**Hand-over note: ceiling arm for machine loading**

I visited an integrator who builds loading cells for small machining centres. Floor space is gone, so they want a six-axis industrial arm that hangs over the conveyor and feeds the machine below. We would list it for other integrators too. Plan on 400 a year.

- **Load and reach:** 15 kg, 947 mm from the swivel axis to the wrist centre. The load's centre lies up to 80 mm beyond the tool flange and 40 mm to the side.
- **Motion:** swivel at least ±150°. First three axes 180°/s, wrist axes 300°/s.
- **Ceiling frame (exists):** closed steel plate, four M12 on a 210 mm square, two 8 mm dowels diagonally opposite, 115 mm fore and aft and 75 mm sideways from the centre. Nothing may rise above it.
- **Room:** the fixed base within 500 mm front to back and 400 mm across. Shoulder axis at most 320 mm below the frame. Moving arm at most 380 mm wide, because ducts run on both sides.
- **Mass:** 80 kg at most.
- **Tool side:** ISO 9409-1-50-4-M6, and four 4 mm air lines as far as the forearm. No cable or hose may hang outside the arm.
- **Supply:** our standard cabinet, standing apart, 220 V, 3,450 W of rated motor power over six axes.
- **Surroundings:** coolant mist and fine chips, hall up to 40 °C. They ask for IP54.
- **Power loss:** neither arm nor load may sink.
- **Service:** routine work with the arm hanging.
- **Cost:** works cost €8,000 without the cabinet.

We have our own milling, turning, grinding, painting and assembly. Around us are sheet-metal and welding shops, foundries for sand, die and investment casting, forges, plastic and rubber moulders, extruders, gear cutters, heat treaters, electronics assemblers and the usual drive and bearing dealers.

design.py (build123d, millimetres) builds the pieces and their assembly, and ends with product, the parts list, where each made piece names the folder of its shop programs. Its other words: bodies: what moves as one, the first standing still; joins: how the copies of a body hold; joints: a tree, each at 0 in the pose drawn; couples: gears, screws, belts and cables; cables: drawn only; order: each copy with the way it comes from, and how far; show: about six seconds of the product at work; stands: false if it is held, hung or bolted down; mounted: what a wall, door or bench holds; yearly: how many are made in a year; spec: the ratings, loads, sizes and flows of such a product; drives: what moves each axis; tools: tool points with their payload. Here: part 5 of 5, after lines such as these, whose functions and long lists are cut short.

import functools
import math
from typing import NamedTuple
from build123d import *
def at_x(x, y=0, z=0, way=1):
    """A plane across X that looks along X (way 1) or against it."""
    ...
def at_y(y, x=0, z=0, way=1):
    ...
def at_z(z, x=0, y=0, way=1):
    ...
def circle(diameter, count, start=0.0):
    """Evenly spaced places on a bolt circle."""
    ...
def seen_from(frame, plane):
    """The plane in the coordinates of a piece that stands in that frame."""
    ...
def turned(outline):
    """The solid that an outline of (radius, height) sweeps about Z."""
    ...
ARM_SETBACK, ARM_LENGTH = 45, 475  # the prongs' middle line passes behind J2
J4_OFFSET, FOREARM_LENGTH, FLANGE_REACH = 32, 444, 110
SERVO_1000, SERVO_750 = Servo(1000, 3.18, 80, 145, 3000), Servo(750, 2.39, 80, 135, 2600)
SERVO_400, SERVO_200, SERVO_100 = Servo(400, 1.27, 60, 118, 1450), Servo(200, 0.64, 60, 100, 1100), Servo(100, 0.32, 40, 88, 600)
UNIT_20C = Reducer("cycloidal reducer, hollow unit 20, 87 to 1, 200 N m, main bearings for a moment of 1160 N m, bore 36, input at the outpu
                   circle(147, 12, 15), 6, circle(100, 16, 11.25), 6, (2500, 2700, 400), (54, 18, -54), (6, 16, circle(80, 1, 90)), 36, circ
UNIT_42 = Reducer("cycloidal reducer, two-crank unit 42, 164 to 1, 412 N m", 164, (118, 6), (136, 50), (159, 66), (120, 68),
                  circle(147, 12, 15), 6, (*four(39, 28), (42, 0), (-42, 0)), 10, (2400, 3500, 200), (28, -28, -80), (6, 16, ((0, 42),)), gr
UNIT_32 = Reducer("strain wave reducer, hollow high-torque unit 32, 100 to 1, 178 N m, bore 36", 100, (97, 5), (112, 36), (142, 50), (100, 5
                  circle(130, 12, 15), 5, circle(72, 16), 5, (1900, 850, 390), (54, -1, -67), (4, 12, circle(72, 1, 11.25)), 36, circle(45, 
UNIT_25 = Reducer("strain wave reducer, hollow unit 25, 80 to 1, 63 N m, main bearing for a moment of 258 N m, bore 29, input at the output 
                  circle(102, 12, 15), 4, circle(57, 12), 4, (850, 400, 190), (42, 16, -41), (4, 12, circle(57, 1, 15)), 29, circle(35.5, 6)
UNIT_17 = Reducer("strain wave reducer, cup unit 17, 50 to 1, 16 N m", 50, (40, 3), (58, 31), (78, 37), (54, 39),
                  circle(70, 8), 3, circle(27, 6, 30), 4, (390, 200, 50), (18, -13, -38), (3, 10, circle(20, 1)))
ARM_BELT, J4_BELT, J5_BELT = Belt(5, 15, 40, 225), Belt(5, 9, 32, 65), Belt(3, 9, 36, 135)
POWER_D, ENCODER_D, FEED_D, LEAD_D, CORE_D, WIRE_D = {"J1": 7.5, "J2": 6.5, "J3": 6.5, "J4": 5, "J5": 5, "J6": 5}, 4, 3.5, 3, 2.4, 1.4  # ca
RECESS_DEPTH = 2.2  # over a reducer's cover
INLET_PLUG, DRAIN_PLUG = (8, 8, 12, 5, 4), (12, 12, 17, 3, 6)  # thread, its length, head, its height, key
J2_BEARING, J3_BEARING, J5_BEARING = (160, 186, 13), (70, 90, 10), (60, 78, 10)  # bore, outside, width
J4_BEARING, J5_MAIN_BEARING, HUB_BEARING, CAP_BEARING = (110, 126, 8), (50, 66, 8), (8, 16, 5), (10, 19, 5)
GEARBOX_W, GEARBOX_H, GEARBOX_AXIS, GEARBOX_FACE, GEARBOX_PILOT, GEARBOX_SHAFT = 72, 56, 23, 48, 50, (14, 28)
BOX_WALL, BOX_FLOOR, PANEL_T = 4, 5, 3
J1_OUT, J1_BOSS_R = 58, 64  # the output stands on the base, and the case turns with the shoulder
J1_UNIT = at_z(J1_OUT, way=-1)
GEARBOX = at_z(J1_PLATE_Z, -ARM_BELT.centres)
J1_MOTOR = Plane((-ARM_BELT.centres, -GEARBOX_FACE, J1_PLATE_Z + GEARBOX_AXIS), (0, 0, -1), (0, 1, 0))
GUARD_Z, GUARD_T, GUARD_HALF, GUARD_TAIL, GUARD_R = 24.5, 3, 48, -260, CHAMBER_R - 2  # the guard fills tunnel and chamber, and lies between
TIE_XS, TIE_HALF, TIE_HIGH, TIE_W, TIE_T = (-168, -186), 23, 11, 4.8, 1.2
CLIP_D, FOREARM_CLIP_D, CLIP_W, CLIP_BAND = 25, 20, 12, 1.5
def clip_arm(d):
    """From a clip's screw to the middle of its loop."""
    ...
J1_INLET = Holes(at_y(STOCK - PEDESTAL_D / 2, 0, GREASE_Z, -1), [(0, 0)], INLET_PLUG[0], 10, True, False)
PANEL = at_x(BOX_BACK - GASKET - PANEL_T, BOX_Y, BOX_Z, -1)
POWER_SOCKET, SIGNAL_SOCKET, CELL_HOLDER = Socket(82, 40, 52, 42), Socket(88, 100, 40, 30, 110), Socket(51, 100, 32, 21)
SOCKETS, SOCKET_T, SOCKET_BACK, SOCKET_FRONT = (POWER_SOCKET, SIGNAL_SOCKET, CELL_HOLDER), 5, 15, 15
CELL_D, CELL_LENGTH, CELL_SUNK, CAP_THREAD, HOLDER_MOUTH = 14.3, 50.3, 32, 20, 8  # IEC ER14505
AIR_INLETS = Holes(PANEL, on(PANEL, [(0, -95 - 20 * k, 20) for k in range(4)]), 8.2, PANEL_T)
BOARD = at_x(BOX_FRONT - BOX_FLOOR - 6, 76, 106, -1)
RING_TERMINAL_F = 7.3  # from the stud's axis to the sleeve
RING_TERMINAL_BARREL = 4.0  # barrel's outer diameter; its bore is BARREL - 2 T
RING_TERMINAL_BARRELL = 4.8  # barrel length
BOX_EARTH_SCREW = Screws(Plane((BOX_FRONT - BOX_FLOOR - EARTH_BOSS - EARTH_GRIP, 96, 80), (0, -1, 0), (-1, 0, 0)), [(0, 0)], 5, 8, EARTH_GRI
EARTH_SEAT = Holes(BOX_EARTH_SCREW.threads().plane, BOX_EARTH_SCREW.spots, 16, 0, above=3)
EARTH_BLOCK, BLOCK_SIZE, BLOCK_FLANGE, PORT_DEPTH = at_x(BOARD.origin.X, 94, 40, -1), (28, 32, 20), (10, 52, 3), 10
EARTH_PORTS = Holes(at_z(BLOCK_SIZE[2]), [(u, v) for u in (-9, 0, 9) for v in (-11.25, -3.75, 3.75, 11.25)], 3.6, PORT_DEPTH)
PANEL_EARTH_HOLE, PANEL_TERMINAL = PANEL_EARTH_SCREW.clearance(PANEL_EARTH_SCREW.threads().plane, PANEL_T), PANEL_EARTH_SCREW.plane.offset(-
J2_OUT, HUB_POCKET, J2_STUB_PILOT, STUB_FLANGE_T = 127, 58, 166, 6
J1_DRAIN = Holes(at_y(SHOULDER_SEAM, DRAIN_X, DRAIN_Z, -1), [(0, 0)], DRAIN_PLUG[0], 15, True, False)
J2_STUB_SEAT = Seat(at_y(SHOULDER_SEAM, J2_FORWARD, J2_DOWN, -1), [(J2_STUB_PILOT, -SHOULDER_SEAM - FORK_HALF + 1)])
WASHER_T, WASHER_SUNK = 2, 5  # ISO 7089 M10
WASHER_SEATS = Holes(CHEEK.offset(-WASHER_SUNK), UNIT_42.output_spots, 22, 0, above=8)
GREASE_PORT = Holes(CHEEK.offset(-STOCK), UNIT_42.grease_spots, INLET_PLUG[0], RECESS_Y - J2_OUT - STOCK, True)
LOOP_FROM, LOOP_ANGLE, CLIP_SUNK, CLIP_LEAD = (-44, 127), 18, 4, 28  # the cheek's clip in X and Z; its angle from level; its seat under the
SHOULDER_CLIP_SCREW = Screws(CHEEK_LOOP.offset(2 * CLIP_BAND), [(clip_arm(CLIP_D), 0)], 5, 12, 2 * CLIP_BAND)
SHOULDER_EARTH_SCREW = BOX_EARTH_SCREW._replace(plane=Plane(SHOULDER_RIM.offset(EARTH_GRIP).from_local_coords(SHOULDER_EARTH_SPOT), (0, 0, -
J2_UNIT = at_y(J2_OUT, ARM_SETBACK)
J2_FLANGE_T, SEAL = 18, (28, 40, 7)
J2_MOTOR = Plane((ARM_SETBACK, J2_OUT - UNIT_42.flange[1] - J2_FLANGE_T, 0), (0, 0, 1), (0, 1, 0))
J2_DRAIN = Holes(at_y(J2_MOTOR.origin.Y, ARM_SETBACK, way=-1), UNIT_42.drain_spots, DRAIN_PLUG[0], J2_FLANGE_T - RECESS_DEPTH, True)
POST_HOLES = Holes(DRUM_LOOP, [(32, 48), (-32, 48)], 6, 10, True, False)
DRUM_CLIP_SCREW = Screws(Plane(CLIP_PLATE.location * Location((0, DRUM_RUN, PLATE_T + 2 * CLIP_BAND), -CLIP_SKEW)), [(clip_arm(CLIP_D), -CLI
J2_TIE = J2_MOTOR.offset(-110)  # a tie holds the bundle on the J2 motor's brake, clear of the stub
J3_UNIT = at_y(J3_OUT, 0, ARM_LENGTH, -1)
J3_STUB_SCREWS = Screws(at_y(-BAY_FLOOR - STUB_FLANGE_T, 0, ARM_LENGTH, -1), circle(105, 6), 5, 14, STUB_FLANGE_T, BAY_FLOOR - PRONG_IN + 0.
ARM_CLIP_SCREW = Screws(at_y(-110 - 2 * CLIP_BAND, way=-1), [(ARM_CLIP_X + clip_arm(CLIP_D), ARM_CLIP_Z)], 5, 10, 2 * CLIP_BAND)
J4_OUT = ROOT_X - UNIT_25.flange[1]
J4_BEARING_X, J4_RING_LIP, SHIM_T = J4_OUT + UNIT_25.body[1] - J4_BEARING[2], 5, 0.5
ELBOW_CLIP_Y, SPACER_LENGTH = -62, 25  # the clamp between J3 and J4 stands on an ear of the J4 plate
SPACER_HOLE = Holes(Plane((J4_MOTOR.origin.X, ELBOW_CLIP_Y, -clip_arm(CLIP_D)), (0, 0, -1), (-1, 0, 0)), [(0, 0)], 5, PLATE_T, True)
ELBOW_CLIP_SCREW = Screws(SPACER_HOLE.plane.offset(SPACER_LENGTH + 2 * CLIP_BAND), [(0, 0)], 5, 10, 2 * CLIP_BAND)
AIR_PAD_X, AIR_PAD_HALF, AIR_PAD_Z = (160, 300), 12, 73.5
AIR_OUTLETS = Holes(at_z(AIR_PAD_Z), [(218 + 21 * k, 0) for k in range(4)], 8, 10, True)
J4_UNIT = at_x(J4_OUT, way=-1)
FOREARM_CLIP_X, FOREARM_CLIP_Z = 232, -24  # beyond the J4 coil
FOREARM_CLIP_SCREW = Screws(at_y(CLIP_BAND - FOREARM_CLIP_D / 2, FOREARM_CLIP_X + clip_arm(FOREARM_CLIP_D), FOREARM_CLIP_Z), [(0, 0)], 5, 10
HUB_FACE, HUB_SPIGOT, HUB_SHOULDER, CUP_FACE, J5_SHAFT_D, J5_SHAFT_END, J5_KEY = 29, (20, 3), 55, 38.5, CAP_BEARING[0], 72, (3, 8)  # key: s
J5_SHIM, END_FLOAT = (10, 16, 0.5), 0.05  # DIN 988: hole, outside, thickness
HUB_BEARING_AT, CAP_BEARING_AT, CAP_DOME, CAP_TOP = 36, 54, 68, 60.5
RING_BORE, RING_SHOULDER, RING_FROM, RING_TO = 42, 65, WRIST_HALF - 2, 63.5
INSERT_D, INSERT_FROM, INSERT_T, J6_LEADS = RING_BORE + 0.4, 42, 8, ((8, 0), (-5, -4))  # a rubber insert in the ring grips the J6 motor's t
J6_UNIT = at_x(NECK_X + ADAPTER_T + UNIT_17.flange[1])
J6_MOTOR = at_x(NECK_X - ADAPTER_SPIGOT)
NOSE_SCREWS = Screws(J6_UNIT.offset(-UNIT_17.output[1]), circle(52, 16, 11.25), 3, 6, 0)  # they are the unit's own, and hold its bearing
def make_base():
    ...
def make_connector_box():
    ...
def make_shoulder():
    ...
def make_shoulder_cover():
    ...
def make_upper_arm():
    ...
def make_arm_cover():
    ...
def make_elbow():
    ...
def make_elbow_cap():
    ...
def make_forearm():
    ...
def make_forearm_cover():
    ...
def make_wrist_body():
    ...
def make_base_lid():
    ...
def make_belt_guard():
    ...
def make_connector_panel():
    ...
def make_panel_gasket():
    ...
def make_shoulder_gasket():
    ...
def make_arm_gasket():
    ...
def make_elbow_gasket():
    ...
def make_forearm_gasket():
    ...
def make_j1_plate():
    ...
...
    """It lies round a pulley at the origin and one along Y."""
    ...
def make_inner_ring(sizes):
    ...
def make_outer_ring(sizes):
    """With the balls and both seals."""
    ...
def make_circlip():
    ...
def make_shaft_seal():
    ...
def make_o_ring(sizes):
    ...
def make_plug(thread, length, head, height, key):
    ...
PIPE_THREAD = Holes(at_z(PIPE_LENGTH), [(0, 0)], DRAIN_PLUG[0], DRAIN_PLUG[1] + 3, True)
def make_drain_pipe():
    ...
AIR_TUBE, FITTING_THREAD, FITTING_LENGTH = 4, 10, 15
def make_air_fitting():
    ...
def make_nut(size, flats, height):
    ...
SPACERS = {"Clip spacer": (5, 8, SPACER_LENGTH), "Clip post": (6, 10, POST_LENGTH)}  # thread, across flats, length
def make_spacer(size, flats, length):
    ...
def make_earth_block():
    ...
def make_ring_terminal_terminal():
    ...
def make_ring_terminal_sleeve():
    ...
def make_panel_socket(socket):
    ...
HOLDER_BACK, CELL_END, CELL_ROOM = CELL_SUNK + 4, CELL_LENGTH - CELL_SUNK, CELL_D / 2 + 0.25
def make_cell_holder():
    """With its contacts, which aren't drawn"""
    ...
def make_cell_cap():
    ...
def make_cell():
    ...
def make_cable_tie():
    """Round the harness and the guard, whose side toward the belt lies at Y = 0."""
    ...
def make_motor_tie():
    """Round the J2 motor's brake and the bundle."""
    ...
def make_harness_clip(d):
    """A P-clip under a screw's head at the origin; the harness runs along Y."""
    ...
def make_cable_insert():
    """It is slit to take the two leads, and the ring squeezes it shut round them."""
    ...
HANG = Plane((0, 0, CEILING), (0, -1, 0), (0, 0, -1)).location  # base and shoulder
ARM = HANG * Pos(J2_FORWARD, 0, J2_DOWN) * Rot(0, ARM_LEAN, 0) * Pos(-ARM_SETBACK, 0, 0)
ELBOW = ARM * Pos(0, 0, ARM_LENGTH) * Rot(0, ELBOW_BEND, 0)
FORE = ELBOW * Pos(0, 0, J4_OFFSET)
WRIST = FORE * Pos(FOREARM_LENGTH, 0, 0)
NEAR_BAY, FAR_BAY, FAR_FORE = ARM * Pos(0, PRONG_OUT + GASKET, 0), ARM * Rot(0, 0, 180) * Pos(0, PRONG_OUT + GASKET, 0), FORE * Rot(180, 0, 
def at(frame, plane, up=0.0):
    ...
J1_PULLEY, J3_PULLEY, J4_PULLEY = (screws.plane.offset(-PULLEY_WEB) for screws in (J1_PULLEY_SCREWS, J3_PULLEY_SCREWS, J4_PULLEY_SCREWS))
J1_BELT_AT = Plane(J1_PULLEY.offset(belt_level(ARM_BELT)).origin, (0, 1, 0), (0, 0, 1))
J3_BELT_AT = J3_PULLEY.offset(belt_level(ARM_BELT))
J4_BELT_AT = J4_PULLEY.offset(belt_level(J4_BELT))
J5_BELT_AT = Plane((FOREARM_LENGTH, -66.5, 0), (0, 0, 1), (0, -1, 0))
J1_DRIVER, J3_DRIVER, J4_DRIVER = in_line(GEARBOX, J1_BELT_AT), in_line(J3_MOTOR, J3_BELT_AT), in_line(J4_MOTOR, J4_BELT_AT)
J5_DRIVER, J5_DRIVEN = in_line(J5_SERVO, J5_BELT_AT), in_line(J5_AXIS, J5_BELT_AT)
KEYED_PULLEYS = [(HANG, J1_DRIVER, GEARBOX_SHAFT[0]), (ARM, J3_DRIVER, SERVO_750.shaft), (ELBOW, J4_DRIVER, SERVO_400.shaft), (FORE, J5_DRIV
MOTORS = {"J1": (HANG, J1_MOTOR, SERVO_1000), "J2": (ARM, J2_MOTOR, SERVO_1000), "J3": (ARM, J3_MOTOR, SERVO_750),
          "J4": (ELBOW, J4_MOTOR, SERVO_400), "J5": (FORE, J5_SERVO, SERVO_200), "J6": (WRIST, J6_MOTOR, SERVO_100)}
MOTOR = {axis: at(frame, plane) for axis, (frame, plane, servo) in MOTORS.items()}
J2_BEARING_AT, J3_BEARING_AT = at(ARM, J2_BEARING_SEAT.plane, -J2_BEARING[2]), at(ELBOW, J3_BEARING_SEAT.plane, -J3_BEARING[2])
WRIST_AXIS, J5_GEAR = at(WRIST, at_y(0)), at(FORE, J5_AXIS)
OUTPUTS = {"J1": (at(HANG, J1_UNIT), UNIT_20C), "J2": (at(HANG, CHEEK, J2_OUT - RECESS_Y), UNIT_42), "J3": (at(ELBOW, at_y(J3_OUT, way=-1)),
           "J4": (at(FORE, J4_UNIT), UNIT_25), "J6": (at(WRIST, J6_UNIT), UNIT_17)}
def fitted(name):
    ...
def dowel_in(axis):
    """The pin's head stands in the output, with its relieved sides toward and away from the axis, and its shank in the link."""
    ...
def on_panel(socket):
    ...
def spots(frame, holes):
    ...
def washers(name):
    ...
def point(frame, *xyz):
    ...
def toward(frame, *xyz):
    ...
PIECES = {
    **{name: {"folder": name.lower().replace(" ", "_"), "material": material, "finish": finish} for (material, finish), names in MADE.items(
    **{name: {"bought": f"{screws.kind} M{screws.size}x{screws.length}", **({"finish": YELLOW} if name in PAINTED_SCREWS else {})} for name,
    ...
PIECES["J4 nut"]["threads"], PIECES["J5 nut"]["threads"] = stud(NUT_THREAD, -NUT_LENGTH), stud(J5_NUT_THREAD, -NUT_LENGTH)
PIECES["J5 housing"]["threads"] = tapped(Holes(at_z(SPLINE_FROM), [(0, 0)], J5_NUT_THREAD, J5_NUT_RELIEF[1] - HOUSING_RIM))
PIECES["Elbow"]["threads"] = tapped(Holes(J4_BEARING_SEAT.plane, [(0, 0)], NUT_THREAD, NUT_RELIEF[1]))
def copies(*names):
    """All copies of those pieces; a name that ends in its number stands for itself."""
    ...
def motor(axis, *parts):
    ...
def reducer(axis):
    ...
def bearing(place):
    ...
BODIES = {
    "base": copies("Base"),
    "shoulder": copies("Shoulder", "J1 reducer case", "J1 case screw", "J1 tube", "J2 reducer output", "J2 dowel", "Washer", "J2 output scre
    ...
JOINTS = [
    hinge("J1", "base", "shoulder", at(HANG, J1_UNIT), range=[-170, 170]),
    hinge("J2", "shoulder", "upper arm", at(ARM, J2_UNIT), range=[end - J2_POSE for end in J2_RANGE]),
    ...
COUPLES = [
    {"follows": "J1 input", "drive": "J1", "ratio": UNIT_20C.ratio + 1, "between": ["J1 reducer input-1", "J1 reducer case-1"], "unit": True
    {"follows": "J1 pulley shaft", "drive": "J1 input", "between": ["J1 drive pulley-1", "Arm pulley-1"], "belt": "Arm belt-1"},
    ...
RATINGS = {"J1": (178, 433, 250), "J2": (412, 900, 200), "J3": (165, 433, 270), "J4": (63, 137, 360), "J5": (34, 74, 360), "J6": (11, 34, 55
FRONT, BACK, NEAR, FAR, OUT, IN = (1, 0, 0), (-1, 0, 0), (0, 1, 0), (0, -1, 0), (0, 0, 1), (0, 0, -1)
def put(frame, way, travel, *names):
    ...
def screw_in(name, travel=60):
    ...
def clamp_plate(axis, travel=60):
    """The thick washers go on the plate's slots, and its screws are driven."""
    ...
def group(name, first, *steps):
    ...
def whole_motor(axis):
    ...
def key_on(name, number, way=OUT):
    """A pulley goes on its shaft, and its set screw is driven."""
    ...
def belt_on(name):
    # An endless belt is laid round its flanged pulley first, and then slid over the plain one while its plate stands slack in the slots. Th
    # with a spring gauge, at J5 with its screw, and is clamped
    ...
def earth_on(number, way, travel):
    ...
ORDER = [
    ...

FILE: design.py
    group("J5 output", "J5 housing", put(FORE, FAR, 30, *bearing("J5 main")), put(FORE, FAR, 30, "J5 nut"), put(FORE, FAR, 40, "J5 hub"), put(FORE, FAR, 30, "J5 reducer output"), screw_in("Cup screw")),
    put(FORE, FRONT, 120, "@wrist"), put(FORE, FAR, 70, "@J5 output"), screw_in("J5 housing screw"), screw_in("J5 output screw", 120), put(FORE, FAR, 30, "J5 reducer case"),
    group("J5 generator", "J5 shaft", put(FORE, NEAR, 20, *bearing("J5 hub")), put(FORE, FAR, 40, "J5 shim"), put(FORE, FRONT, 10, "J5 key-1"), put(FORE, FAR, 40, "J5 reducer input")),
    put(FORE, FAR, 40, "@J5 generator"),
    group("J5 end", "J5 cap", put(FORE, NEAR, 20, *bearing("J5 cap"))), put(FORE, FAR, 40, "@J5 end"), screw_in("J5 case screw"), put(FORE, FRONT, 10, "J5 key-2"),
    put(FORE, NEAR, 60, "J5 ring"), screw_in("Ring screw"), put(FORE, NEAR, 50, *bearing("J5")), put(FORE, NEAR, 40, "Circlip"), *key_on("J5 pulley", 5),
    group("J5 drive", "J5 plate", whole_motor("J5"), screw_in("J5 motor screw", 120), *key_on("J5 drive pulley", 4), put(FORE, BACK, 20, "Tension block"), screw_in("Tension screw"), belt_on("J5 belt")),
    put(FORE, FAR, 150, "@J5 drive"), *clamp_plate("J5"), screw_in("Block screw"),
    group("J6 drive", "J6 adapter", whole_motor("J6"), screw_in("J6 motor screw", 110), put(WRIST, FRONT, 40, "J6 O-ring"), put(WRIST, FRONT, 40, *reducer("J6"), "J6 reducer screw")),
    put(WRIST, FRONT, 120, "@J6 drive"), screw_in("J6 case screw", 70),
    group("flange", "Tool flange", put(WRIST, BACK, 20, "J6 dowel")), put(WRIST, FRONT, 20, "@flange"), screw_in("Flange screw"),
    put(FORE, OUT, 40, "Air outlet"), put(HANG, FAR, 110, "Harness clip-1"), screw_in("Shoulder clip screw", 110),
    put(ARM, FAR, 110, "Harness clip-4"), screw_in("Drum clip screw", 110), put(ARM, FAR, 110, "Harness clip-2"), screw_in("Arm clip screw", 110),
    put(FORE, BACK, 130, "Harness clip-3"), screw_in("Elbow clip screw", 130), put(FORE, NEAR, 110, "Forearm clip"), screw_in("Forearm clip screw", 110), put(FORE, NEAR, 40, "Cable insert"),
    *earth_on(2, FAR, 110), screw_in("Shoulder earth screw", 110),
    put(FORE, NEAR, 30, "Forearm gasket-1"), put(FORE, NEAR, 30, "Forearm cover-1"), screw_in("Near forearm cover screw"),
    put(FORE, FAR, 30, "Forearm gasket-2"), put(FORE, FAR, 30, "Forearm cover-2"), screw_in("Far forearm cover screw"),
    put(FORE, BACK, 40, "Elbow gasket"), put(FORE, BACK, 40, "Elbow cap"), screw_in("Cap screw"),
    put(ARM, NEAR, 40, "Arm gasket-1"), put(ARM, NEAR, 40, "Arm cover-1"), screw_in("Near arm cover screw"),
    put(ARM, FAR, 90, "Arm gasket-2"), put(ARM, FAR, 90, "Arm cover-2"), screw_in("Far arm cover screw", 100),
    put(HANG, FAR, 110, "Shoulder gasket"), put(HANG, FAR, 110, "Shoulder cover"), screw_in("Long shoulder cover screw", 120), screw_in("Short shoulder cover screw", 120),
    {"put": copies("Cable tie"), "in_place": "tied"}, put(HANG, IN, 20, "Base lid"), put(HANG, IN, 20, "Lid lock washer"), screw_in("Lid screw"),
    group("panel", "Connector panel", put(HANG, FRONT, 40, "Power socket", "Signal socket", "Cell holder"), screw_in("Socket screw"), put(HANG, BACK, 40, "Air inlet"), put(HANG, FRONT, 30, "Inlet nut"),
          *earth_on(3, FRONT, 40)[::-1], screw_in("Panel earth screw"), put(HANG, BACK, 20, "Earth nut")),
    put(HANG, BACK, 20, "Panel gasket"), put(HANG, BACK, 50, "@panel"), screw_in("Panel screw"), put(HANG, BACK, 60, "Cell"), put(HANG, BACK, 30, "Cell cap")]


# ================================================================ harness
# Supply rails, all from the control cabinet, whose stop circuit takes torque and brake supply away, so that the brakes close:
#   motor phases, 220 V from six servo drives: J1 and J2 6 A (18 A peak), J3 4.5 A (13.5), J4 2.8 A (8.4), J5 1.6 A (4.8), J6 1 A (3); power socket
#   brakes, 24 V, 0.3 to 0.5 A each, from each drive's brake output; power socket
#   encoders, 5 V, 0.1 A each, and their serial pairs to each drive's encoder input; signal socket
#   encoder backup, 3.6 V, 0.1 mA in all, from the cell in the panel through the battery board, whose lead joins the six encoder cables at the signal socket;
#     the cell is changed from outside, and the board's 0.47 F holds the encoders for 50 minutes meanwhile
#   protective earth, on two pins of the power socket (phases and brakes take the other 30), and by 2.5 mm2 from each to the earth block. From the block go the earth cores of the
#     six motor cables, which earth their links too, and 1.5 mm2 to a screw of its own in the box, the panel and the shoulder: eleven of its twelve terminals
# Each drive limits its motor's current, and trips on overload and on the temperature that the encoder reports.
# Each motor has one power cable (three phases and earth: J1 and J2 1.5 mm2, J3 1 mm2, from J4 on 0.5 mm2; and the brake's pair) and one encoder cable (three pairs).
# J2's brake pair, 0.34 mm2, runs as a cable of its own into the same plug, so that nothing thicker than 6.5 flexes at J2.
# Four air tubes run from the panel to the forearm. The bundle is held on both sides of each axis, and lines leave it only beyond a clamp, so that no plug or crimp takes its movement:
# by two ties on the belt guard, a clamp each in the far cheek, the drum, the far prong, the elbow and the forearm, a tie on the J2 motor and the insert in the J5 ring.
# The cables are robot cable for a twist of 360 degrees a metre each way, and are clamped with each axis at mid-travel. Free lengths, and the twist if no loop gave way:
#   J1, a spiral over the belt guard: 600 mm, 285 degrees a metre
#   J3, a crook round the stub: 450 mm, 300 degrees a metre
#   J4, a coil in the forearm's root: 600 mm, 315 degrees a metre
# At J2 the bundle only bends: 240 mm are free, which allow a radius of 50 over the whole travel, 7.7 diameters of the thickest cable. A longer loop would buckle to the wrong side.
# The J6 leads lie in a bow. The bundle's braided sleeve, taped up to size at the clamps only, isn't drawn
FRAMES = {"base": HANG, "shoulder": HANG, "upper arm": ARM, "elbow": ELBOW, "forearm": FORE, "wrist": WRIST}
BEND = 3.2  # radius in diameters
CORE = circle(10.8, 7, 10)
POWER_LANES = {"J1": (12, 10), "J2": circle(20.4, 1, 344)[0], "J3": circle(19.2, 1, 36)[0], "J4": circle(17.6, 1, 293)[0], "J5": CORE[2], "J6": (0, 0)}
ENCODER_LANES = {"J1": (-10, 0), "J2": circle(17, 1, 87)[0], "J3": circle(17, 1, 139)[0], "J4": circle(17, 1, 241)[0], "J5": CORE[5], "J6": CORE[3]}
AIR_LANES = [CORE[k] for k in (0, 1, 4, 6)]
LAID_Z, TURN_X = 16.5, -214  # the bundle's middle over the guard, and where it turns into the tunnel
SPIRAL_Z, SPIRAL_R, UNDER_SADDLE = 13, 50, 130
LOOP_BOW, LOOP_R = [(40, -127, 137), (61, -137, 223)], 65
CROOK_Y, CROOK_R, COIL_R, COIL_FROM, COIL_STEP = -133, 50, 44, 152, 14


def in_clip(screw, along, aside=0, d=CLIP_D):
    """A place on the line through the loop of the clip under that screw, so far along it and so far aside."""
    return (screw.places()[0] * Pos(aside - clip_arm(d), along, d / 2 - CLIP_BAND)).position


DIVE = in_clip(DRUM_CLIP_SCREW, CLIP_LEAD)
ELBOW_CLIP_X = in_clip(ELBOW_CLIP_SCREW, 0).X
COIL = [(-COIL_R, 0), (-COIL_R, -COIL_R), (COIL_R, -COIL_R), (COIL_R, COIL_R), (-COIL_R, COIL_R), (-COIL_R, -COIL_R - 8)]
# The trunk's corners: body, place, bend radius, and how far the bundle is spread across and along the first bend
TO_CHEEK = [("base", (TURN_X, 0, LAID_Z), 0, 1.8, 0.25), ("base", (-150, 0, LAID_Z), 0, 1.8, 0.25), ("base", (-95, 0, SPIRAL_Z), 60, 1.5, 0.35), ("base", (-22, SPIRAL_R, SPIRAL_Z), 45, 1.1, 0.4),
            ("base", (SPIRAL_R, SPIRAL_R, SPIRAL_Z), 25, 0.9, 0.4), ("base", (SPIRAL_R, 0, SPIRAL_Z), 24, 0.9, 0.4), ("base", (-1, 0, SPIRAL_Z - 1), 0, 0.9, 0.4), ("base", (0, 0, 60), 0, 0.95, 0.95),
            ("shoulder", (0, 5, UNDER_SADDLE), 0, 0.3, 1), ("shoulder", (-12, -55, UNDER_SADDLE - 1), 30, 0.35, 1.4), ("shoulder", (-69, -74, UNDER_SADDLE - 7), 22, 0.35, 0.8),
            ("shoulder", in_clip(SHOULDER_CLIP_SCREW, CLIP_LEAD), 22, 0.8, 0.8), ("shoulder", in_clip(SHOULDER_CLIP_SCREW, 0), 0, 0.8, 0.8)]
TO_DRUM = [*(("shoulder", place, LOOP_R, 0.8, 0.8) for place in (in_clip(SHOULDER_CLIP_SCREW, -15), *LOOP_BOW)),
           ("upper arm", in_clip(DRUM_CLIP_SCREW, -22), LOOP_R, 0.8, 0.8), ("upper arm", DIVE, 22, 0.8, 0.8)]
TO_WAIST = [("upper arm", (DIVE.X, -40, DIVE.Z), 24, 0.8, 0.8)]
TO_ELBOW = [("upper arm", (8, -42, 140), 30, 1, 1), ("upper arm", (12, -62, 208), 24, 0.9, 0.9), ("upper arm", in_clip(ARM_CLIP_SCREW, -36), 24, 0.9, 0.9), ("upper arm", in_clip(ARM_CLIP_SCREW, 60), 45, 0.9, 0.9),
            ("upper arm", (CROOK_R, CROOK_Y, ARM_LENGTH - 45), 45, 1, 1), ("upper arm", (CROOK_R, CROOK_Y, ARM_LENGTH + CROOK_R), 45, 1, 1), ("upper arm", (-CROOK_R, CROOK_Y, ARM_LENGTH + CROOK_R - 2), 24, 1, 1),
            ("upper arm", (-CROOK_R, CROOK_Y, ARM_LENGTH - 2), 24, 1, 1), ("upper arm", (0, CROOK_Y, ARM_LENGTH), 24, 1, 1),
            ("elbow", (ELBOW_CLIP_X, ELBOW_CLIP_Y - 12, 0), 0, 1, 1), ("elbow", in_clip(ELBOW_CLIP_SCREW, 0), 0, 1, 1)]
TO_FOREARM = [("elbow", (ELBOW_CLIP_X, ELBOW_CLIP_Y + 14, 0), 0, 1, 1), ("elbow", (ELBOW_CLIP_X, 0, J4_OFFSET), 24, 1, 1), ("forearm", (COIL_FROM, 0, 0), 21, 1, 1),
              *(("forearm", (COIL_FROM + COIL_STEP * k, y, z), 40 if 1 < k < 5 else 21, 1, 1) for k, (y, z) in enumerate(COIL)),
              ("forearm", (FOREARM_CLIP_X, 0, COIL[-1][1]), 21, 1, 1), ("forearm", (FOREARM_CLIP_X, 0, FOREARM_CLIP_Z), 0, 1, 1)]
TRUNK = TO_CHEEK + TO_DRUM + TO_WAIST + TO_ELBOW + TO_FOREARM + [("forearm", (FOREARM_CLIP_X, 0, 0), 0, 1, 1)]
IN_CHEEK, AT_J2, IN_DRUM, IN_ELBOW, IN_FOREARM = (TRUNK.index(run[-1]) for run in (TO_CHEEK, TO_DRUM, TO_WAIST, TO_ELBOW, TO_FOREARM))  # the corners after which lines leave it


def corners(body, *places, frame=Location()):
    """Corners of a line: body, place, and a bend radius of 0, which stands for the least that the line takes."""
    return [(body, (FRAMES[body] * frame * Pos(place)).position, 0) for place in places]


def trunk(lane, last, straight_on=0):
    """The corners of one line in the bundle, up to that corner of the trunk; and one more, so far along the bundle, at which it leaves."""
    middle = [corners(body, place)[0][1] for body, place, radius, wide, high in TRUNK]
    across, line = Vector(toward(HANG, *NEAR)), []
    for (body, place, radius, wide, high), before, here, after in zip(TRUNK[1:last + 1], middle, middle[1:], middle[2:]):
        come, go = (here - before).normalized(), (after - here).normalized()
        mitre, turn = (come + go).normalized(), go - come * go.dot(come)
        aside = across * lane[0] * wide + come.cross(across) * lane[1] * high
        line.append((body, here + aside - come * (aside.dot(mitre) / come.dot(mitre)), radius and radius - aside.dot(turn.normalized())))
        across -= mitre * (2 * across.dot(mitre))
    return line + [(body, line[-1][1] + go * straight_on, 0)] * bool(straight_on)


def cable(d, finish, line):
    """A cable along those corners, each rounded to its bend radius."""
    through = [[*line[0][:2], line[1][1] - line[0][1]]]
    for (_, before, _), (body, here, radius), (_, after, _) in zip(line, line[1:], line[2:]):
        come, go = (here - before).normalized(), (after - here).normalized()
        half = math.radians(come.get_angle(go)) / 2
        leg = max(radius, BEND * d) * math.tan(half)
        if half < 0.01:
            through.append([body, here, come])
            continue
        bend = [[body, here + (go - come).normalized() * leg * math.tan(half / 2), come + go]] if half > 0.4 else []
        through += [[body, here - come * max(leg, 4), come], *bend, [body, here + go * max(leg, 4), go]]
    through.append([*line[-1][:2], line[-1][1] - line[-2][1]])
    return {"d": d, "finish": finish, "through": [[body, [round(v, 2) for v in place], [round(v, 4) for v in way.normalized()]] for body, place, way in through]}


def pin_of(socket, lane, out=0):
    """That far behind a place on the back of a socket."""
    return corners("base", (PANEL.origin.X + SOCKET_BACK + out, socket.y + lane[0], socket.z - lane[1]))


def at_guard(lane):
    return corners("base", (TURN_X - lane[0], GUARD_HALF + 10, LAID_Z + 0.5))


def from_socket(socket, lane, d):
    """Out of the back of a panel socket, and up to the edge of the guard."""
    return pin_of(socket, lane) + pin_of(socket, lane, BEND * d + 3) + at_guard(lane)


def into_tunnel(lane, x):
    return corners("base", (x, TRUNK[0][3] * lane[0], LAID_Z + TRUNK[0][4] * lane[1]))


def to_socket(axis, socket, face, *ways):
    """The last corners of a motor's cable; face and ways are measured from the middle of that socket, in the motor's coordinates."""
    frame, plane, servo = MOTORS[axis]
    body, middle = next(name for name, place in FRAMES.items() if place is frame), Vector(getattr(servo, socket))
    return corners(body, *(middle + Vector(way) for way in (*ways, face)), frame=plane.location)


def through_ring(lead, bow):
    """Along the forearm's near side, in a bow of slack, and down through the insert."""
    (x, z), side = J6_LEADS[lead], RING_TO + 4
    return corners("forearm", (262, side, 0.3 * bow), (350, side, bow)) + corners("wrist", (x - 45, side, z), (x, side, z))


# Where each motor's cable leaves the bundle: after which corner, how far on, and by which corners
POWER_ENDS = {"J1": (0, 0, to_socket("J1", "power_socket", (0, 0, 8), (16, 0, 56), (0, 0, 20))),
              "J2": (AT_J2, 0, to_socket("J2", "power_socket", (0, -8, 0), (0, -34, 0))),
              "J3": (IN_DRUM, 0, to_socket("J3", "power_socket", (4, 0, 0), (70, 0, 0))),
              "J4": (IN_ELBOW, 0, corners("elbow", (-2, -38, 2), (-52, -40, 2)) + to_socket("J4", "power_socket", (2, 0, -8), (2, 0, -37))),
              "J5": (IN_FOREARM, 24, to_socket("J5", "power_socket", (4, 0, 0), (14, 0, 0))),
              "J6": (IN_FOREARM, 24, through_ring(0, 24) + to_socket("J6", "power_socket", (4, 0, -2.5)))}
ENCODER_ENDS = {"J1": (0, 0, to_socket("J1", "encoder_socket", (1, 0, 6), (17.5, -12, 130), (17.5, -12, 55), (1, 0, 25))),
                "J2": (AT_J2, 0, to_socket("J2", "encoder_socket", (1, -6, 0), (1, -31, 0))),
                "J3": (IN_DRUM, 0, to_socket("J3", "encoder_socket", (5, 0, 0), (70, 0, 0))),
                "J4": (IN_ELBOW, 0, corners("elbow", (-2, -41, 6)) + to_socket("J4", "encoder_socket", (2, -6, 0), (2, -39, 0))),
                "J5": (IN_FOREARM, 24, to_socket("J5", "encoder_socket", (5, 0, 0), (25, 0, 0))),
                "J6": (IN_FOREARM, 24, through_ring(1, -24) + to_socket("J6", "encoder_socket", (1, -4, 6), (1, -4, 23.5)))}


def motor_cable(d, finish, socket, lane, last, straight_on, end):
    return cable(d, finish, from_socket(socket, lane, d) + (into_tunnel(lane, TURN_X - lane[0]) + trunk(lane, last, straight_on) if last else []) + end)


def air_tube(k):
    lane, (x, y, z) = AIR_LANES[k], PANEL.offset(-FITTING_LENGTH).from_local_coords(AIR_INLETS.spots[k])
    turn, outlet = x + 18 + 5 * k, AIR_OUTLETS.spots[k][0]
    return cable(AIR_TUBE, "blue plastic", corners("base", (x, y, z), (turn, y, z)) + into_tunnel(lane, turn) + trunk(lane, IN_FOREARM, 24)
                 + corners("forearm", (outlet, 0, 44), (outlet, 0, AIR_PAD_Z - FITTING_LENGTH)))


def from_block(port, out):
    """From the floor of a terminal of the earth block to a corner so far over its mouth."""
    return corners("base", *((*EARTH_PORTS.spots[port], up) for up in (-PORT_DEPTH, out)), frame=EARTH_BLOCK.location * EARTH_PORTS.plane.location)


def earth_core(d, port, lane, out):
    """From the earth block to a pin of the power socket, or into the jacket of a motor's cable that far behind it."""
    return cable(d, EARTH, from_block(port, 8) + pin_of(POWER_SOCKET, lane, out + 8) + pin_of(POWER_SOCKET, lane, out))


def earth_wire(seat, body, way, straight=34):
    """From the earth block along that way into the terminal that lies at that place of the link."""
    ends = [(RING_TERMINAL_F + out, 0, RING_TERMINAL_BARREL / 2) for out in (straight, RING_TERMINAL_BARRELL - 0.8)]
    return cable(LEAD_D, EARTH, way + corners(body, *ends, frame=seat))

def board_leads(start, plug):
    """Plus and minus, side by side, from those corners to a socket of the battery board."""
    line = start + corners("base", Vector(plug) + Vector(0, 0, 10), plug, frame=BOARD.location)
    return [cable(WIRE_D, finish, [(body, place + Vector(toward(HANG, *IN)) * way, radius) for body, place, radius in line]) for finish, way in (("red rubber", 1), ("black rubber", -1))]


J2_BRAKE_LANE, J2_BRAKE_END = circle(17, 1, 215)[0], (AT_J2, 0, to_socket("J2", "power_socket", (0, -8, -5.5), (0, -34, -5.5)))
EARTH, EARTH_LANE = "#9acd32 rubber", circle(16, 1, 190)[0]
EARTH_PINS, MOTOR_PORTS = {8: (14, -6), 4: (12, -12)}, {"J1": 11, "J2": 6, "J3": 7, "J4": 5, "J5": 2, "J6": 1}  # terminals of the earth block
CELL_BACK = (PANEL.origin.X + HOLDER_BACK, CELL_HOLDER.y, CELL_HOLDER.z)
CABLES = [*(motor_cable(POWER_D[axis], "orange rubber", POWER_SOCKET, POWER_LANES[axis], *POWER_ENDS[axis]) for axis in MOTORS),
          motor_cable(LEAD_D, "black rubber", POWER_SOCKET, J2_BRAKE_LANE, *J2_BRAKE_END),
          *(motor_cable(ENCODER_D, "green rubber", SIGNAL_SOCKET, ENCODER_LANES[axis], *ENCODER_ENDS[axis]) for axis in MOTORS),
          *(air_tube(k) for k in range(4)),
          *(earth_core(FEED_D, port, pin, 0) for port, pin in EARTH_PINS.items()),
          *(earth_core(CORE_D, port, POWER_LANES[axis], 2) for axis, port in MOTOR_PORTS.items()),
          earth_wire(EARTH_SEAT.plane.location, "base", from_block(0, 16) + corners("base", (-222, 60, 72)), 36),
          earth_wire(PANEL_TERMINAL.location, "base", from_block(9, 22) + corners("base", (-238, 104, 73)), 48),
          earth_wire(spots(Location(), SHOULDER_EARTH_SCREW.threads())[0], "shoulder",
                     from_block(3, 12) + at_guard(EARTH_LANE) + into_tunnel(EARTH_LANE, TURN_X - EARTH_LANE[0]) + trunk(EARTH_LANE, IN_CHEEK, 17), 14),
          *board_leads(corners("base", CELL_BACK, Vector(CELL_BACK) + Vector(10, 0, 0)), CELL_PLUG),
          *board_leads(pin_of(SIGNAL_SOCKET, (0, -12)) + pin_of(SIGNAL_SOCKET, (0, -12), 20), BATTERY_PLUG)]


if __name__ == "__main__":
    fitting, clip, washer, set_screw, tie = make_air_fitting(), make_harness_clip(CLIP_D), make_washer(10.5, 20, WASHER_T), make_set_screw(), make_cable_tie()
    arm_pulley, arm_gasket, forearm_gasket = make_arm_pulley(), make_arm_gasket(), make_forearm_gasket()
    nut, terminal, sleeve, lock_washer = make_nut(8, 13, 4), make_ring_terminal_terminal(), make_ring_terminal_sleeve(), make_lock_washer()
    inlet_plug, drain_plug, post, key = make_plug(*INLET_PLUG), make_plug(*DRAIN_PLUG), make_spacer(*SPACERS["Clip post"]), make_j5_key()
    assembly = Compound(children=[
        HANG * make_base(),  # Base-1
        HANG * make_base_lid(),  # Base lid-1
        HANG * make_connector_box(),  # Connector box-1
        HANG * make_panel_gasket(),  # Panel gasket-1
        HANG * make_connector_panel(),  # Connector panel-1
        on_panel(POWER_SOCKET) * make_panel_socket(POWER_SOCKET),  # Power socket-1
        on_panel(SIGNAL_SOCKET) * make_panel_socket(SIGNAL_SOCKET),  # Signal socket-1
        on_panel(CELL_HOLDER) * make_cell_holder(),  # Cell holder-1
        on_panel(CELL_HOLDER) * Pos(0, 0, -CELL_SUNK) * make_cell(),  # Cell-1
        on_panel(CELL_HOLDER) * make_cell_cap(),  # Cell cap-1
        *[place * fitting for place in spots(HANG, AIR_INLETS)],  # Air inlet
        *[place * at_z(-PANEL_T, way=-1).location * nut for place in spots(HANG, AIR_INLETS)],  # Inlet nut
        spots(HANG, BOX_EARTH_SCREW.threads())[0] * terminal,  # Earth terminal-1
        spots(HANG, BOX_EARTH_SCREW.threads())[0] * sleeve,  # Terminal sleeve-1
        spots(HANG, BOX_EARTH_SCREW)[0] * lock_washer,  # Lock washer-1
        *fitted("Box earth screw"),  # Box earth screw
        at(HANG, BOARD) * make_battery_board(),  # Battery board-1
        at(HANG, EARTH_BLOCK) * make_earth_block(),  # Earth block-1
        *fitted("Earth block screw"),  # Earth block screw
        HANG * make_stop_pin(),  # Stop pin-1
        *fitted("Stop screw"),  # Stop screw
        spots(HANG, J1_INLET)[0] * inlet_plug,  # Base grease plug-1
        HANG * make_belt_guard(),  # Belt guard-1
        *[at(HANG, at_x(x, 0, GUARD_Z, -1)) * tie for x in TIE_XS],  # Cable tie
        *fitted("Guard screw"),  # Guard screw
        *washers("Guard lock washer"),  # Guard lock washer
        *fitted("Lid screw"),  # Lid screw
        *washers("Lid lock washer"),  # Lid lock washer
        *fitted("Box screw"),  # Box screw
        *fitted("Panel screw"),  # Panel screw
        *fitted("Socket screw"),  # Socket screw
        *fitted("Board screw"),  # Board screw
        MOTOR["J1"] * make_servo_stator(SERVO_1000),  # Servo 1000 stator-1
        MOTOR["J1"] * make_servo_rotor(SERVO_1000),  # Servo 1000 rotor-1
        MOTOR["J1"] * make_servo_brake(SERVO_1000),  # Servo 1000 brake-1
        MOTOR["J1"] * make_servo_encoder(SERVO_1000),  # Servo 1000 encoder-1
        at(HANG, GEARBOX) * make_gearbox_case(),  # Gearbox case-1
        at(HANG, GEARBOX) * make_gearbox_output(),  # Gearbox output-1
        at(HANG, GEARBOX) * make_bored_input(gearbox_sleeve(), SERVO_1000, seen_from(GEARBOX, J1_MOTOR)),  # Gearbox input-1
        HANG * make_j1_plate(),  # J1 plate-1
        at(HANG, J1_DRIVER) * make_drive_pulley(ARM_BELT, GEARBOX_SHAFT[0]),  # J1 drive pulley-1
        at(HANG, J1_BELT_AT) * make_belt(ARM_BELT),  # Arm belt-1
        at(HANG, J1_PULLEY) * arm_pulley,  # Arm pulley-1
        at(HANG, J1_UNIT) * make_reducer_case(UNIT_20C),  # J1 reducer case-1
        at(HANG, J1_UNIT) * make_reducer_output(UNIT_20C),  # J1 reducer output-1
        dowel_in("J1"),  # J1 dowel-1
        at(HANG, J1_UNIT) * make_hollow_input(UNIT_20C),  # J1 reducer input-1
        at(HANG, at_z(J1_OUT + UNIT_20C.cover[1])) * make_j1_tube(),  # J1 tube-1
        *fitted("J1 motor screw"),  # J1 motor screw
        *fitted("Gearbox screw"),  # Gearbox screw
        *fitted("J1 plate screw"),  # J1 plate screw
        *washers("J1 plate washer"),  # J1 plate washer
        *fitted("J1 pulley screw"),  # J1 pulley screw
        *fitted("J1 case screw"),  # J1 case screw
        *fitted("J1 output screw"),  # J1 output screw
        HANG * make_shoulder(),  # Shoulder-1
        HANG * make_shoulder_gasket(),  # Shoulder gasket-1
        HANG * make_shoulder_cover(),  # Shoulder cover-1
        spots(HANG, SHOULDER_CLIP_SCREW)[0] * clip,  # Harness clip-1
        HANG * make_stop_lug(),  # Stop lug-1
        *fitted("Lug screw"),  # Lug screw
        spots(HANG, J1_DRAIN)[0] * drain_plug,  # Drain plug-1
        spots(HANG, GREASE_PORT)[0] * inlet_plug,  # Grease plug-1
        *[place * washer for place in spots(HANG, WASHER_SEATS)],  # Washer
        spots(HANG, SHOULDER_EARTH_SCREW.threads())[0] * terminal,  # Earth terminal-2
        spots(HANG, SHOULDER_EARTH_SCREW.threads())[0] * sleeve,  # Terminal sleeve-2
        spots(HANG, SHOULDER_EARTH_SCREW)[0] * lock_washer,  # Lock washer-2
        *fitted("Shoulder earth screw"),  # Shoulder earth screw
        at(HANG, PANEL_TERMINAL) * terminal,  # Earth terminal-3
        at(HANG, PANEL_TERMINAL) * sleeve,  # Terminal sleeve-3
        at(HANG, PANEL_TERMINAL) * lock_washer,  # Lock washer-3
        spots(HANG, PANEL_EARTH_HOLE)[0] * at_z(-PANEL_T, way=-1).location * make_nut(5, 8, 4.7),  # Earth nut-1
        *fitted("Panel earth screw"),  # Panel earth screw
        *fitted("Shoulder clip screw"),  # Shoulder clip screw
        *fitted("Long shoulder cover screw"),  # Long shoulder cover screw
        *fitted("Short shoulder cover screw"),  # Short shoulder cover screw
        MOTOR["J2"] * make_servo_stator(SERVO_1000),  # Servo 1000 stator-2
        MOTOR["J2"] * make_servo_rotor(SERVO_1000),  # Servo 1000 rotor-2
        MOTOR["J2"] * make_servo_brake(SERVO_1000),  # Servo 1000 brake-2
        MOTOR["J2"] * make_servo_encoder(SERVO_1000),  # Servo 1000 encoder-2
        at(ARM, J2_UNIT) * make_reducer_case(UNIT_42),  # J2 reducer case-1
        OUTPUTS["J2"][0] * make_reducer_output(UNIT_42),  # J2 reducer output-1
        dowel_in("J2"),  # J2 dowel-1
        at(ARM, J2_UNIT) * make_bored_input(turned(input_section(UNIT_42)), SERVO_1000, seen_from(J2_UNIT, J2_MOTOR)),  # J2 reducer input-1
        at(ARM, J2_TIE) * make_motor_tie(),  # Motor tie-1
        MOTOR["J2"] * make_j2_motor_flange(),  # J2 motor flange-1
        spots(ARM, J2_DRAIN)[0] * make_drain_pipe(),  # Drain pipe-1
        spots(ARM, J2_DRAIN)[0] * PIPE_THREAD.plane.location * drain_plug,  # Drain plug-2
        *[place * post for place in spots(ARM, POST_HOLES)],  # Clip post
        ARM * make_clip_plate(),  # Clip plate-1
        *fitted("Clip plate screw"),  # Clip plate screw
        at(ARM, J2_MOTOR, J2_FLANGE_T - RECESS_DEPTH - SEAL[2] - 0.5) * make_shaft_seal(),  # Shaft seal-1
        at(ARM, J2_MOTOR, J2_FLANGE_T - 0.375 * J2_O_RING[1]) * make_o_ring(J2_O_RING),  # J2 O-ring-1
        J2_BEARING_AT * make_outer_ring(J2_BEARING),  # J2 bearing outer ring-1
        J2_BEARING_AT * make_inner_ring(J2_BEARING),  # J2 bearing inner ring-1
        at(HANG, J2_STUB_SEAT.plane) * make_j2_stub(),  # J2 stub-1
        *fitted("J2 motor screw"),  # J2 motor screw
        *fitted("J2 case screw"),  # J2 case screw
        *fitted("J2 output screw"),  # J2 output screw
        *fitted("J2 stub screw"),  # J2 stub screw
        ARM * make_upper_arm(),  # Upper arm-1
        *[bay * arm_gasket for bay in (NEAR_BAY, FAR_BAY)],  # Arm gasket
        *[bay * make_arm_cover() for bay in (NEAR_BAY, FAR_BAY)],  # Arm cover
        spots(ARM, ARM_CLIP_SCREW)[0] * clip,  # Harness clip-2
        *fitted("Arm clip screw"),  # Arm clip screw
        *fitted("Near arm cover screw"),  # Near arm cover screw
        *fitted("Far arm cover screw"),  # Far arm cover screw
        MOTOR["J3"] * make_servo_stator(SERVO_750),  # Servo 750 stator-1
        MOTOR["J3"] * make_servo_rotor(SERVO_750),  # Servo 750 rotor-1
        MOTOR["J3"] * make_servo_brake(SERVO_750),  # Servo 750 brake-1
        MOTOR["J3"] * make_servo_encoder(SERVO_750),  # Servo 750 encoder-1
        ARM * make_j3_plate(),  # J3 plate-1
        at(ARM, J3_DRIVER) * make_drive_pulley(ARM_BELT, SERVO_750.shaft),  # J3 drive pulley-1
        at(ARM, J3_BELT_AT) * make_belt(ARM_BELT),  # Arm belt-2
        at(ARM, J3_PULLEY) * arm_pulley,  # Arm pulley-2
        at(ARM, J3_UNIT) * make_reducer_case(UNIT_32),  # J3 reducer case-1
        OUTPUTS["J3"][0] * make_reducer_output(UNIT_32),  # J3 reducer output-1
        dowel_in("J3"),  # J3 dowel-1
        at(ARM, J3_UNIT) * make_hollow_input(UNIT_32),  # J3 reducer input-1
        J3_BEARING_AT * make_outer_ring(J3_BEARING),  # J3 bearing outer ring-1
        J3_BEARING_AT * make_inner_ring(J3_BEARING),  # J3 bearing inner ring-1
        at(ARM, J3_STUB_SCREWS.plane, -STUB_FLANGE_T) * make_j3_stub(),  # J3 stub-1
        *fitted("J3 motor screw"),  # J3 motor screw
        *fitted("J3 plate screw"),  # J3 plate screw
        *washers("J3 plate washer"),  # J3 plate washer
        *fitted("J3 pulley screw"),  # J3 pulley screw
        *fitted("J3 case screw"),  # J3 case screw
        *fitted("J3 output screw"),  # J3 output screw
        *fitted("J3 stub screw"),  # J3 stub screw
        ELBOW * make_elbow(),  # Elbow-1
        ELBOW * make_elbow_gasket(),  # Elbow gasket-1
        ELBOW * make_elbow_cap(),  # Elbow cap-1
        *fitted("Cap screw"),  # Cap screw
        MOTOR["J4"] * make_servo_stator(SERVO_400),  # Servo 400 stator-1
        MOTOR["J4"] * make_servo_rotor(SERVO_400),  # Servo 400 rotor-1
        MOTOR["J4"] * make_servo_brake(SERVO_400),  # Servo 400 brake-1
        MOTOR["J4"] * make_servo_encoder(SERVO_400),  # Servo 400 encoder-1
        ELBOW * make_j4_plate(),  # J4 plate-1
        spots(ELBOW, SPACER_HOLE)[0] * make_spacer(*SPACERS["Clip spacer"]),  # Clip spacer-1
        spots(ELBOW, ELBOW_CLIP_SCREW)[0] * clip,  # Harness clip-3
        *fitted("Elbow clip screw"),  # Elbow clip screw
        spots(ARM, DRUM_CLIP_SCREW)[0] * clip,  # Harness clip-4
        *fitted("Drum clip screw"),  # Drum clip screw
        at(ELBOW, J4_DRIVER) * make_drive_pulley(J4_BELT, SERVO_400.shaft),  # J4 drive pulley-1
        at(ELBOW, J4_BELT_AT) * make_belt(J4_BELT),  # J4 belt-1
        at(ELBOW, J4_PULLEY) * make_j4_pulley(),  # J4 pulley-1
        at(FORE, J4_UNIT) * make_reducer_case(UNIT_25),  # J4 reducer case-1
        at(FORE, J4_UNIT) * make_reducer_output(UNIT_25),  # J4 reducer output-1
        dowel_in("J4"),  # J4 dowel-1
        FORE * make_j4_shim(),  # J4 shim-1
        at(FORE, at_x(J4_BEARING_X)) * make_outer_ring(J4_BEARING),  # J4 bearing outer ring-1
        at(FORE, at_x(J4_BEARING_X)) * make_inner_ring(J4_BEARING),  # J4 bearing inner ring-1
        at(FORE, at_x(J4_FLANGE_X)) * make_j4_ring(),  # J4 ring-1
        at(FORE, at_x(J4_FLANGE_X)) * make_j4_nut(),  # J4 nut-1
        at(FORE, J4_UNIT) * make_hollow_input(UNIT_25),  # J4 reducer input-1
        at(FORE, at_x(J4_OUT + UNIT_25.cover[1])) * make_j4_tube(),  # J4 tube-1
        *fitted("J4 motor screw"),  # J4 motor screw
        *fitted("J4 plate screw"),  # J4 plate screw
        *washers("J4 plate washer"),  # J4 plate washer
        *fitted("J4 pulley screw"),  # J4 pulley screw
        *fitted("J4 case screw"),  # J4 case screw
        *fitted("J4 output screw"),  # J4 output screw
        FORE * make_forearm(),  # Forearm-1
        *[side * forearm_gasket for side in (FORE, FAR_FORE)],  # Forearm gasket
        *[side * make_forearm_cover() for side in (FORE, FAR_FORE)],  # Forearm cover
        *[place * fitting for place in spots(FORE, AIR_OUTLETS)],  # Air outlet
        spots(FORE, FOREARM_CLIP_SCREW)[0] * make_harness_clip(FOREARM_CLIP_D),  # Forearm clip-1
        *fitted("Forearm clip screw"),  # Forearm clip screw
        *fitted("Near forearm cover screw"),  # Near forearm cover screw
        *fitted("Far forearm cover screw"),  # Far forearm cover screw
        MOTOR["J5"] * make_servo_stator(SERVO_200),  # Servo 200 stator-1
        MOTOR["J5"] * make_servo_rotor(SERVO_200),  # Servo 200 rotor-1
        MOTOR["J5"] * make_servo_brake(SERVO_200),  # Servo 200 brake-1
        MOTOR["J5"] * make_servo_encoder(SERVO_200),  # Servo 200 encoder-1
        FORE * make_j5_plate(),  # J5 plate-1
        FORE * make_tension_block(),  # Tension block-1
        at(FORE, J5_DRIVER) * make_drive_pulley(J5_BELT, SERVO_200.shaft),  # J5 drive pulley-1
        at(FORE, J5_BELT_AT) * make_belt(J5_BELT),  # J5 belt-1
        at(FORE, J5_DRIVEN) * make_drive_pulley(J5_BELT, J5_SHAFT_D, False),  # J5 pulley-1
        J5_GEAR * make_circular_spline(),  # J5 reducer case-1
        J5_GEAR * make_flexspline(),  # J5 reducer output-1
        dowel_in("J5"),  # J5 dowel-1
        J5_GEAR * make_wave_generator(),  # J5 reducer input-1
        J5_GEAR * make_j5_hub(),  # J5 hub-1
        J5_GEAR * make_j5_housing(),  # J5 housing-1
        J5_GEAR * Pos(0, 0, MAIN_BEARING_TO) * make_j5_nut(),  # J5 nut-1
        J5_GEAR * make_j5_cap(),  # J5 cap-1
        J5_GEAR * make_j5_shaft(),  # J5 shaft-1
        J5_GEAR * Pos(0, 0, COLLAR_TO) * make_washer(*J5_SHIM),  # J5 shim-1
        *[J5_GEAR * Pos(0, 0, middle) * key for middle in J5_KEYS],  # J5 key
        J5_GEAR * Pos(0, 0, HUB_FACE) * make_outer_ring(J5_MAIN_BEARING),  # J5 main bearing outer ring-1
        J5_GEAR * Pos(0, 0, HUB_FACE) * make_inner_ring(J5_MAIN_BEARING),  # J5 main bearing inner ring-1
        J5_GEAR * Pos(0, 0, HUB_BEARING_AT) * make_outer_ring(HUB_BEARING),  # J5 hub bearing outer ring-1
        J5_GEAR * Pos(0, 0, HUB_BEARING_AT) * make_inner_ring(HUB_BEARING),  # J5 hub bearing inner ring-1
        J5_GEAR * Pos(0, 0, CAP_BEARING_AT) * make_outer_ring(CAP_BEARING),  # J5 cap bearing outer ring-1
        J5_GEAR * Pos(0, 0, CAP_BEARING_AT) * make_inner_ring(CAP_BEARING),  # J5 cap bearing inner ring-1
        *fitted("Cup screw"),  # Cup screw
        WRIST_AXIS * Pos(0, 0, RING_STEP) * make_outer_ring(J5_BEARING),  # J5 bearing outer ring-1
        WRIST_AXIS * Pos(0, 0, RING_STEP) * make_inner_ring(J5_BEARING),  # J5 bearing inner ring-1
        WRIST_AXIS * make_j5_ring(),  # J5 ring-1
        WRIST_AXIS * Pos(0, 0, INSERT_FROM) * make_cable_insert(),  # Cable insert-1
        WRIST_AXIS * Pos(0, 0, GROOVE_FROM) * make_circlip(),  # Circlip-1
        *fitted("J5 motor screw"),  # J5 motor screw
        *fitted("J5 plate screw"),  # J5 plate screw
        *washers("J5 plate washer"),  # J5 plate washer
        *fitted("Block screw"),  # Block screw
        *fitted("Tension screw"),  # Tension screw
        *fitted("J5 case screw"),  # J5 case screw
        *fitted("J5 housing screw"),  # J5 housing screw
        *fitted("J5 output screw"),  # J5 output screw
        *fitted("Ring screw"),  # Ring screw
        WRIST * make_wrist_body(),  # Wrist body-1
        MOTOR["J6"] * make_servo_stator(SERVO_100),  # Servo 100 stator-1
        MOTOR["J6"] * make_servo_rotor(SERVO_100),  # Servo 100 rotor-1
        MOTOR["J6"] * make_servo_brake(SERVO_100),  # Servo 100 brake-1
        MOTOR["J6"] * make_servo_encoder(SERVO_100),  # Servo 100 encoder-1
        MOTOR["J6"] * make_j6_adapter(),  # J6 adapter-1
        at(WRIST, J6_MOTOR, ADAPTER_TOP - 0.375 * J6_O_RING[1]) * make_o_ring(J6_O_RING),  # J6 O-ring-1
        at(WRIST, J6_UNIT) * make_j6_reducer_case(),  # J6 reducer case-1
        *[place * make_screw(NOSE_SCREWS.kind, NOSE_SCREWS.size, NOSE_SCREWS.length) for place in spots(WRIST, NOSE_SCREWS)],  # J6 reducer screw
        at(WRIST, J6_UNIT) * make_reducer_output(UNIT_17),  # J6 reducer output-1
        dowel_in("J6"),  # J6 dowel-1
        at(WRIST, J6_UNIT) * make_bored_input(turned(input_section(UNIT_17)), SERVO_100, seen_from(J6_UNIT, J6_MOTOR)),  # J6 reducer input-1
        at(WRIST, at_x(FLANGE_REACH)) * make_tool_flange(),  # Tool flange-1
        *fitted("J6 motor screw"),  # J6 motor screw
        *fitted("J6 case screw"),  # J6 case screw
        *fitted("Flange screw"),  # Flange screw

        *[at(frame, plane) * at_y(shaft / 2 + SET_SCREW[1]).location * set_screw for frame, plane, shaft in KEYED_PULLEYS],  # Set screw
    ])

product = {
    "name": "Ceiling-mounted six-axis industrial arm, 15 kg, 947 mm",
    "yearly": 400,
    "pieces": PIECES,
    "bodies": BODIES,
    "joins": [["J2 bearing outer ring-1", "Upper arm-1", "press"], ["J3 bearing outer ring-1", "Elbow-1", "press"], ["J5 bearing outer ring-1", "Forearm-1", "press"],  # with retaining compound
              ["J5 main bearing outer ring-1", "J5 housing-1", "press"], ["J5 cap bearing outer ring-1", "J5 cap-1", "press"], ["J5 hub bearing inner ring-1", "J5 shaft-1", "press"],
              ["Shaft seal-1", "J2 motor flange-1", "press"], ["Cable insert-1", "J5 ring-1", "press"],
              *([f"{axis} dowel-1", f"{link}-1", "press"] for axis, link in zip(MOTORS, ("Base", "Shoulder", "Elbow", "Elbow", "Wrist body", "Tool flange"))),
              ["Circlip-1", "J5 ring-1", "snap"],  # opened with pliers
              ["Motor tie-1", *motor("J2", "brake"), "tie"]],  # the ties in the base are captive in the guard's slots
    "joints": JOINTS,
    "couples": COUPLES,
    "drives": [{"joint": axis, "by": motor(axis, "stator", "rotor"), "rated": rated, "peak": peak, "speed": speed, "brake": True} for axis, (rated, peak, speed) in RATINGS.items()],
    "tools": [{"on": "Tool flange-1", "at": point(WRIST, FLANGE_REACH, 0, 0), "payload_kg": 15}],
    "cables": CABLES,
    "order": ORDER,
    "show": [{"move": {"J1": -60, "J2": 35, "J3": -45, "J5": -70}, "seconds": 1.2},  # over the conveyor
             {"move": {"J2": 22, "J3": -55, "J5": -47}, "seconds": 0.6},  # pick
             {"move": {"J2": 50, "J3": -25, "J5": -105}, "seconds": 0.7},
             {"move": {"J1": 115, "J2": 60, "J3": -60, "J4": 90, "J5": 45, "J6": 180}, "seconds": 1.6},  # to the machine
             {"move": {"J2": 75, "J3": -85, "J6": -180}, "seconds": 0.9},  # load it
             {"move": {"J1": 0, "J2": 0, "J3": 0, "J4": 0, "J5": 0, "J6": 0}, "seconds": 1.4}],
    "stands": False,
    "mounted": ["Base-1"],  # by four M12 and two dowels of the ceiling's frame
    "spec": {"grams": 65000,
             "volts": 220, "watts": 3450, "mates": [["Tool flange-1", "PCD 50"], ["Base-1", "holes 210"]]},
}
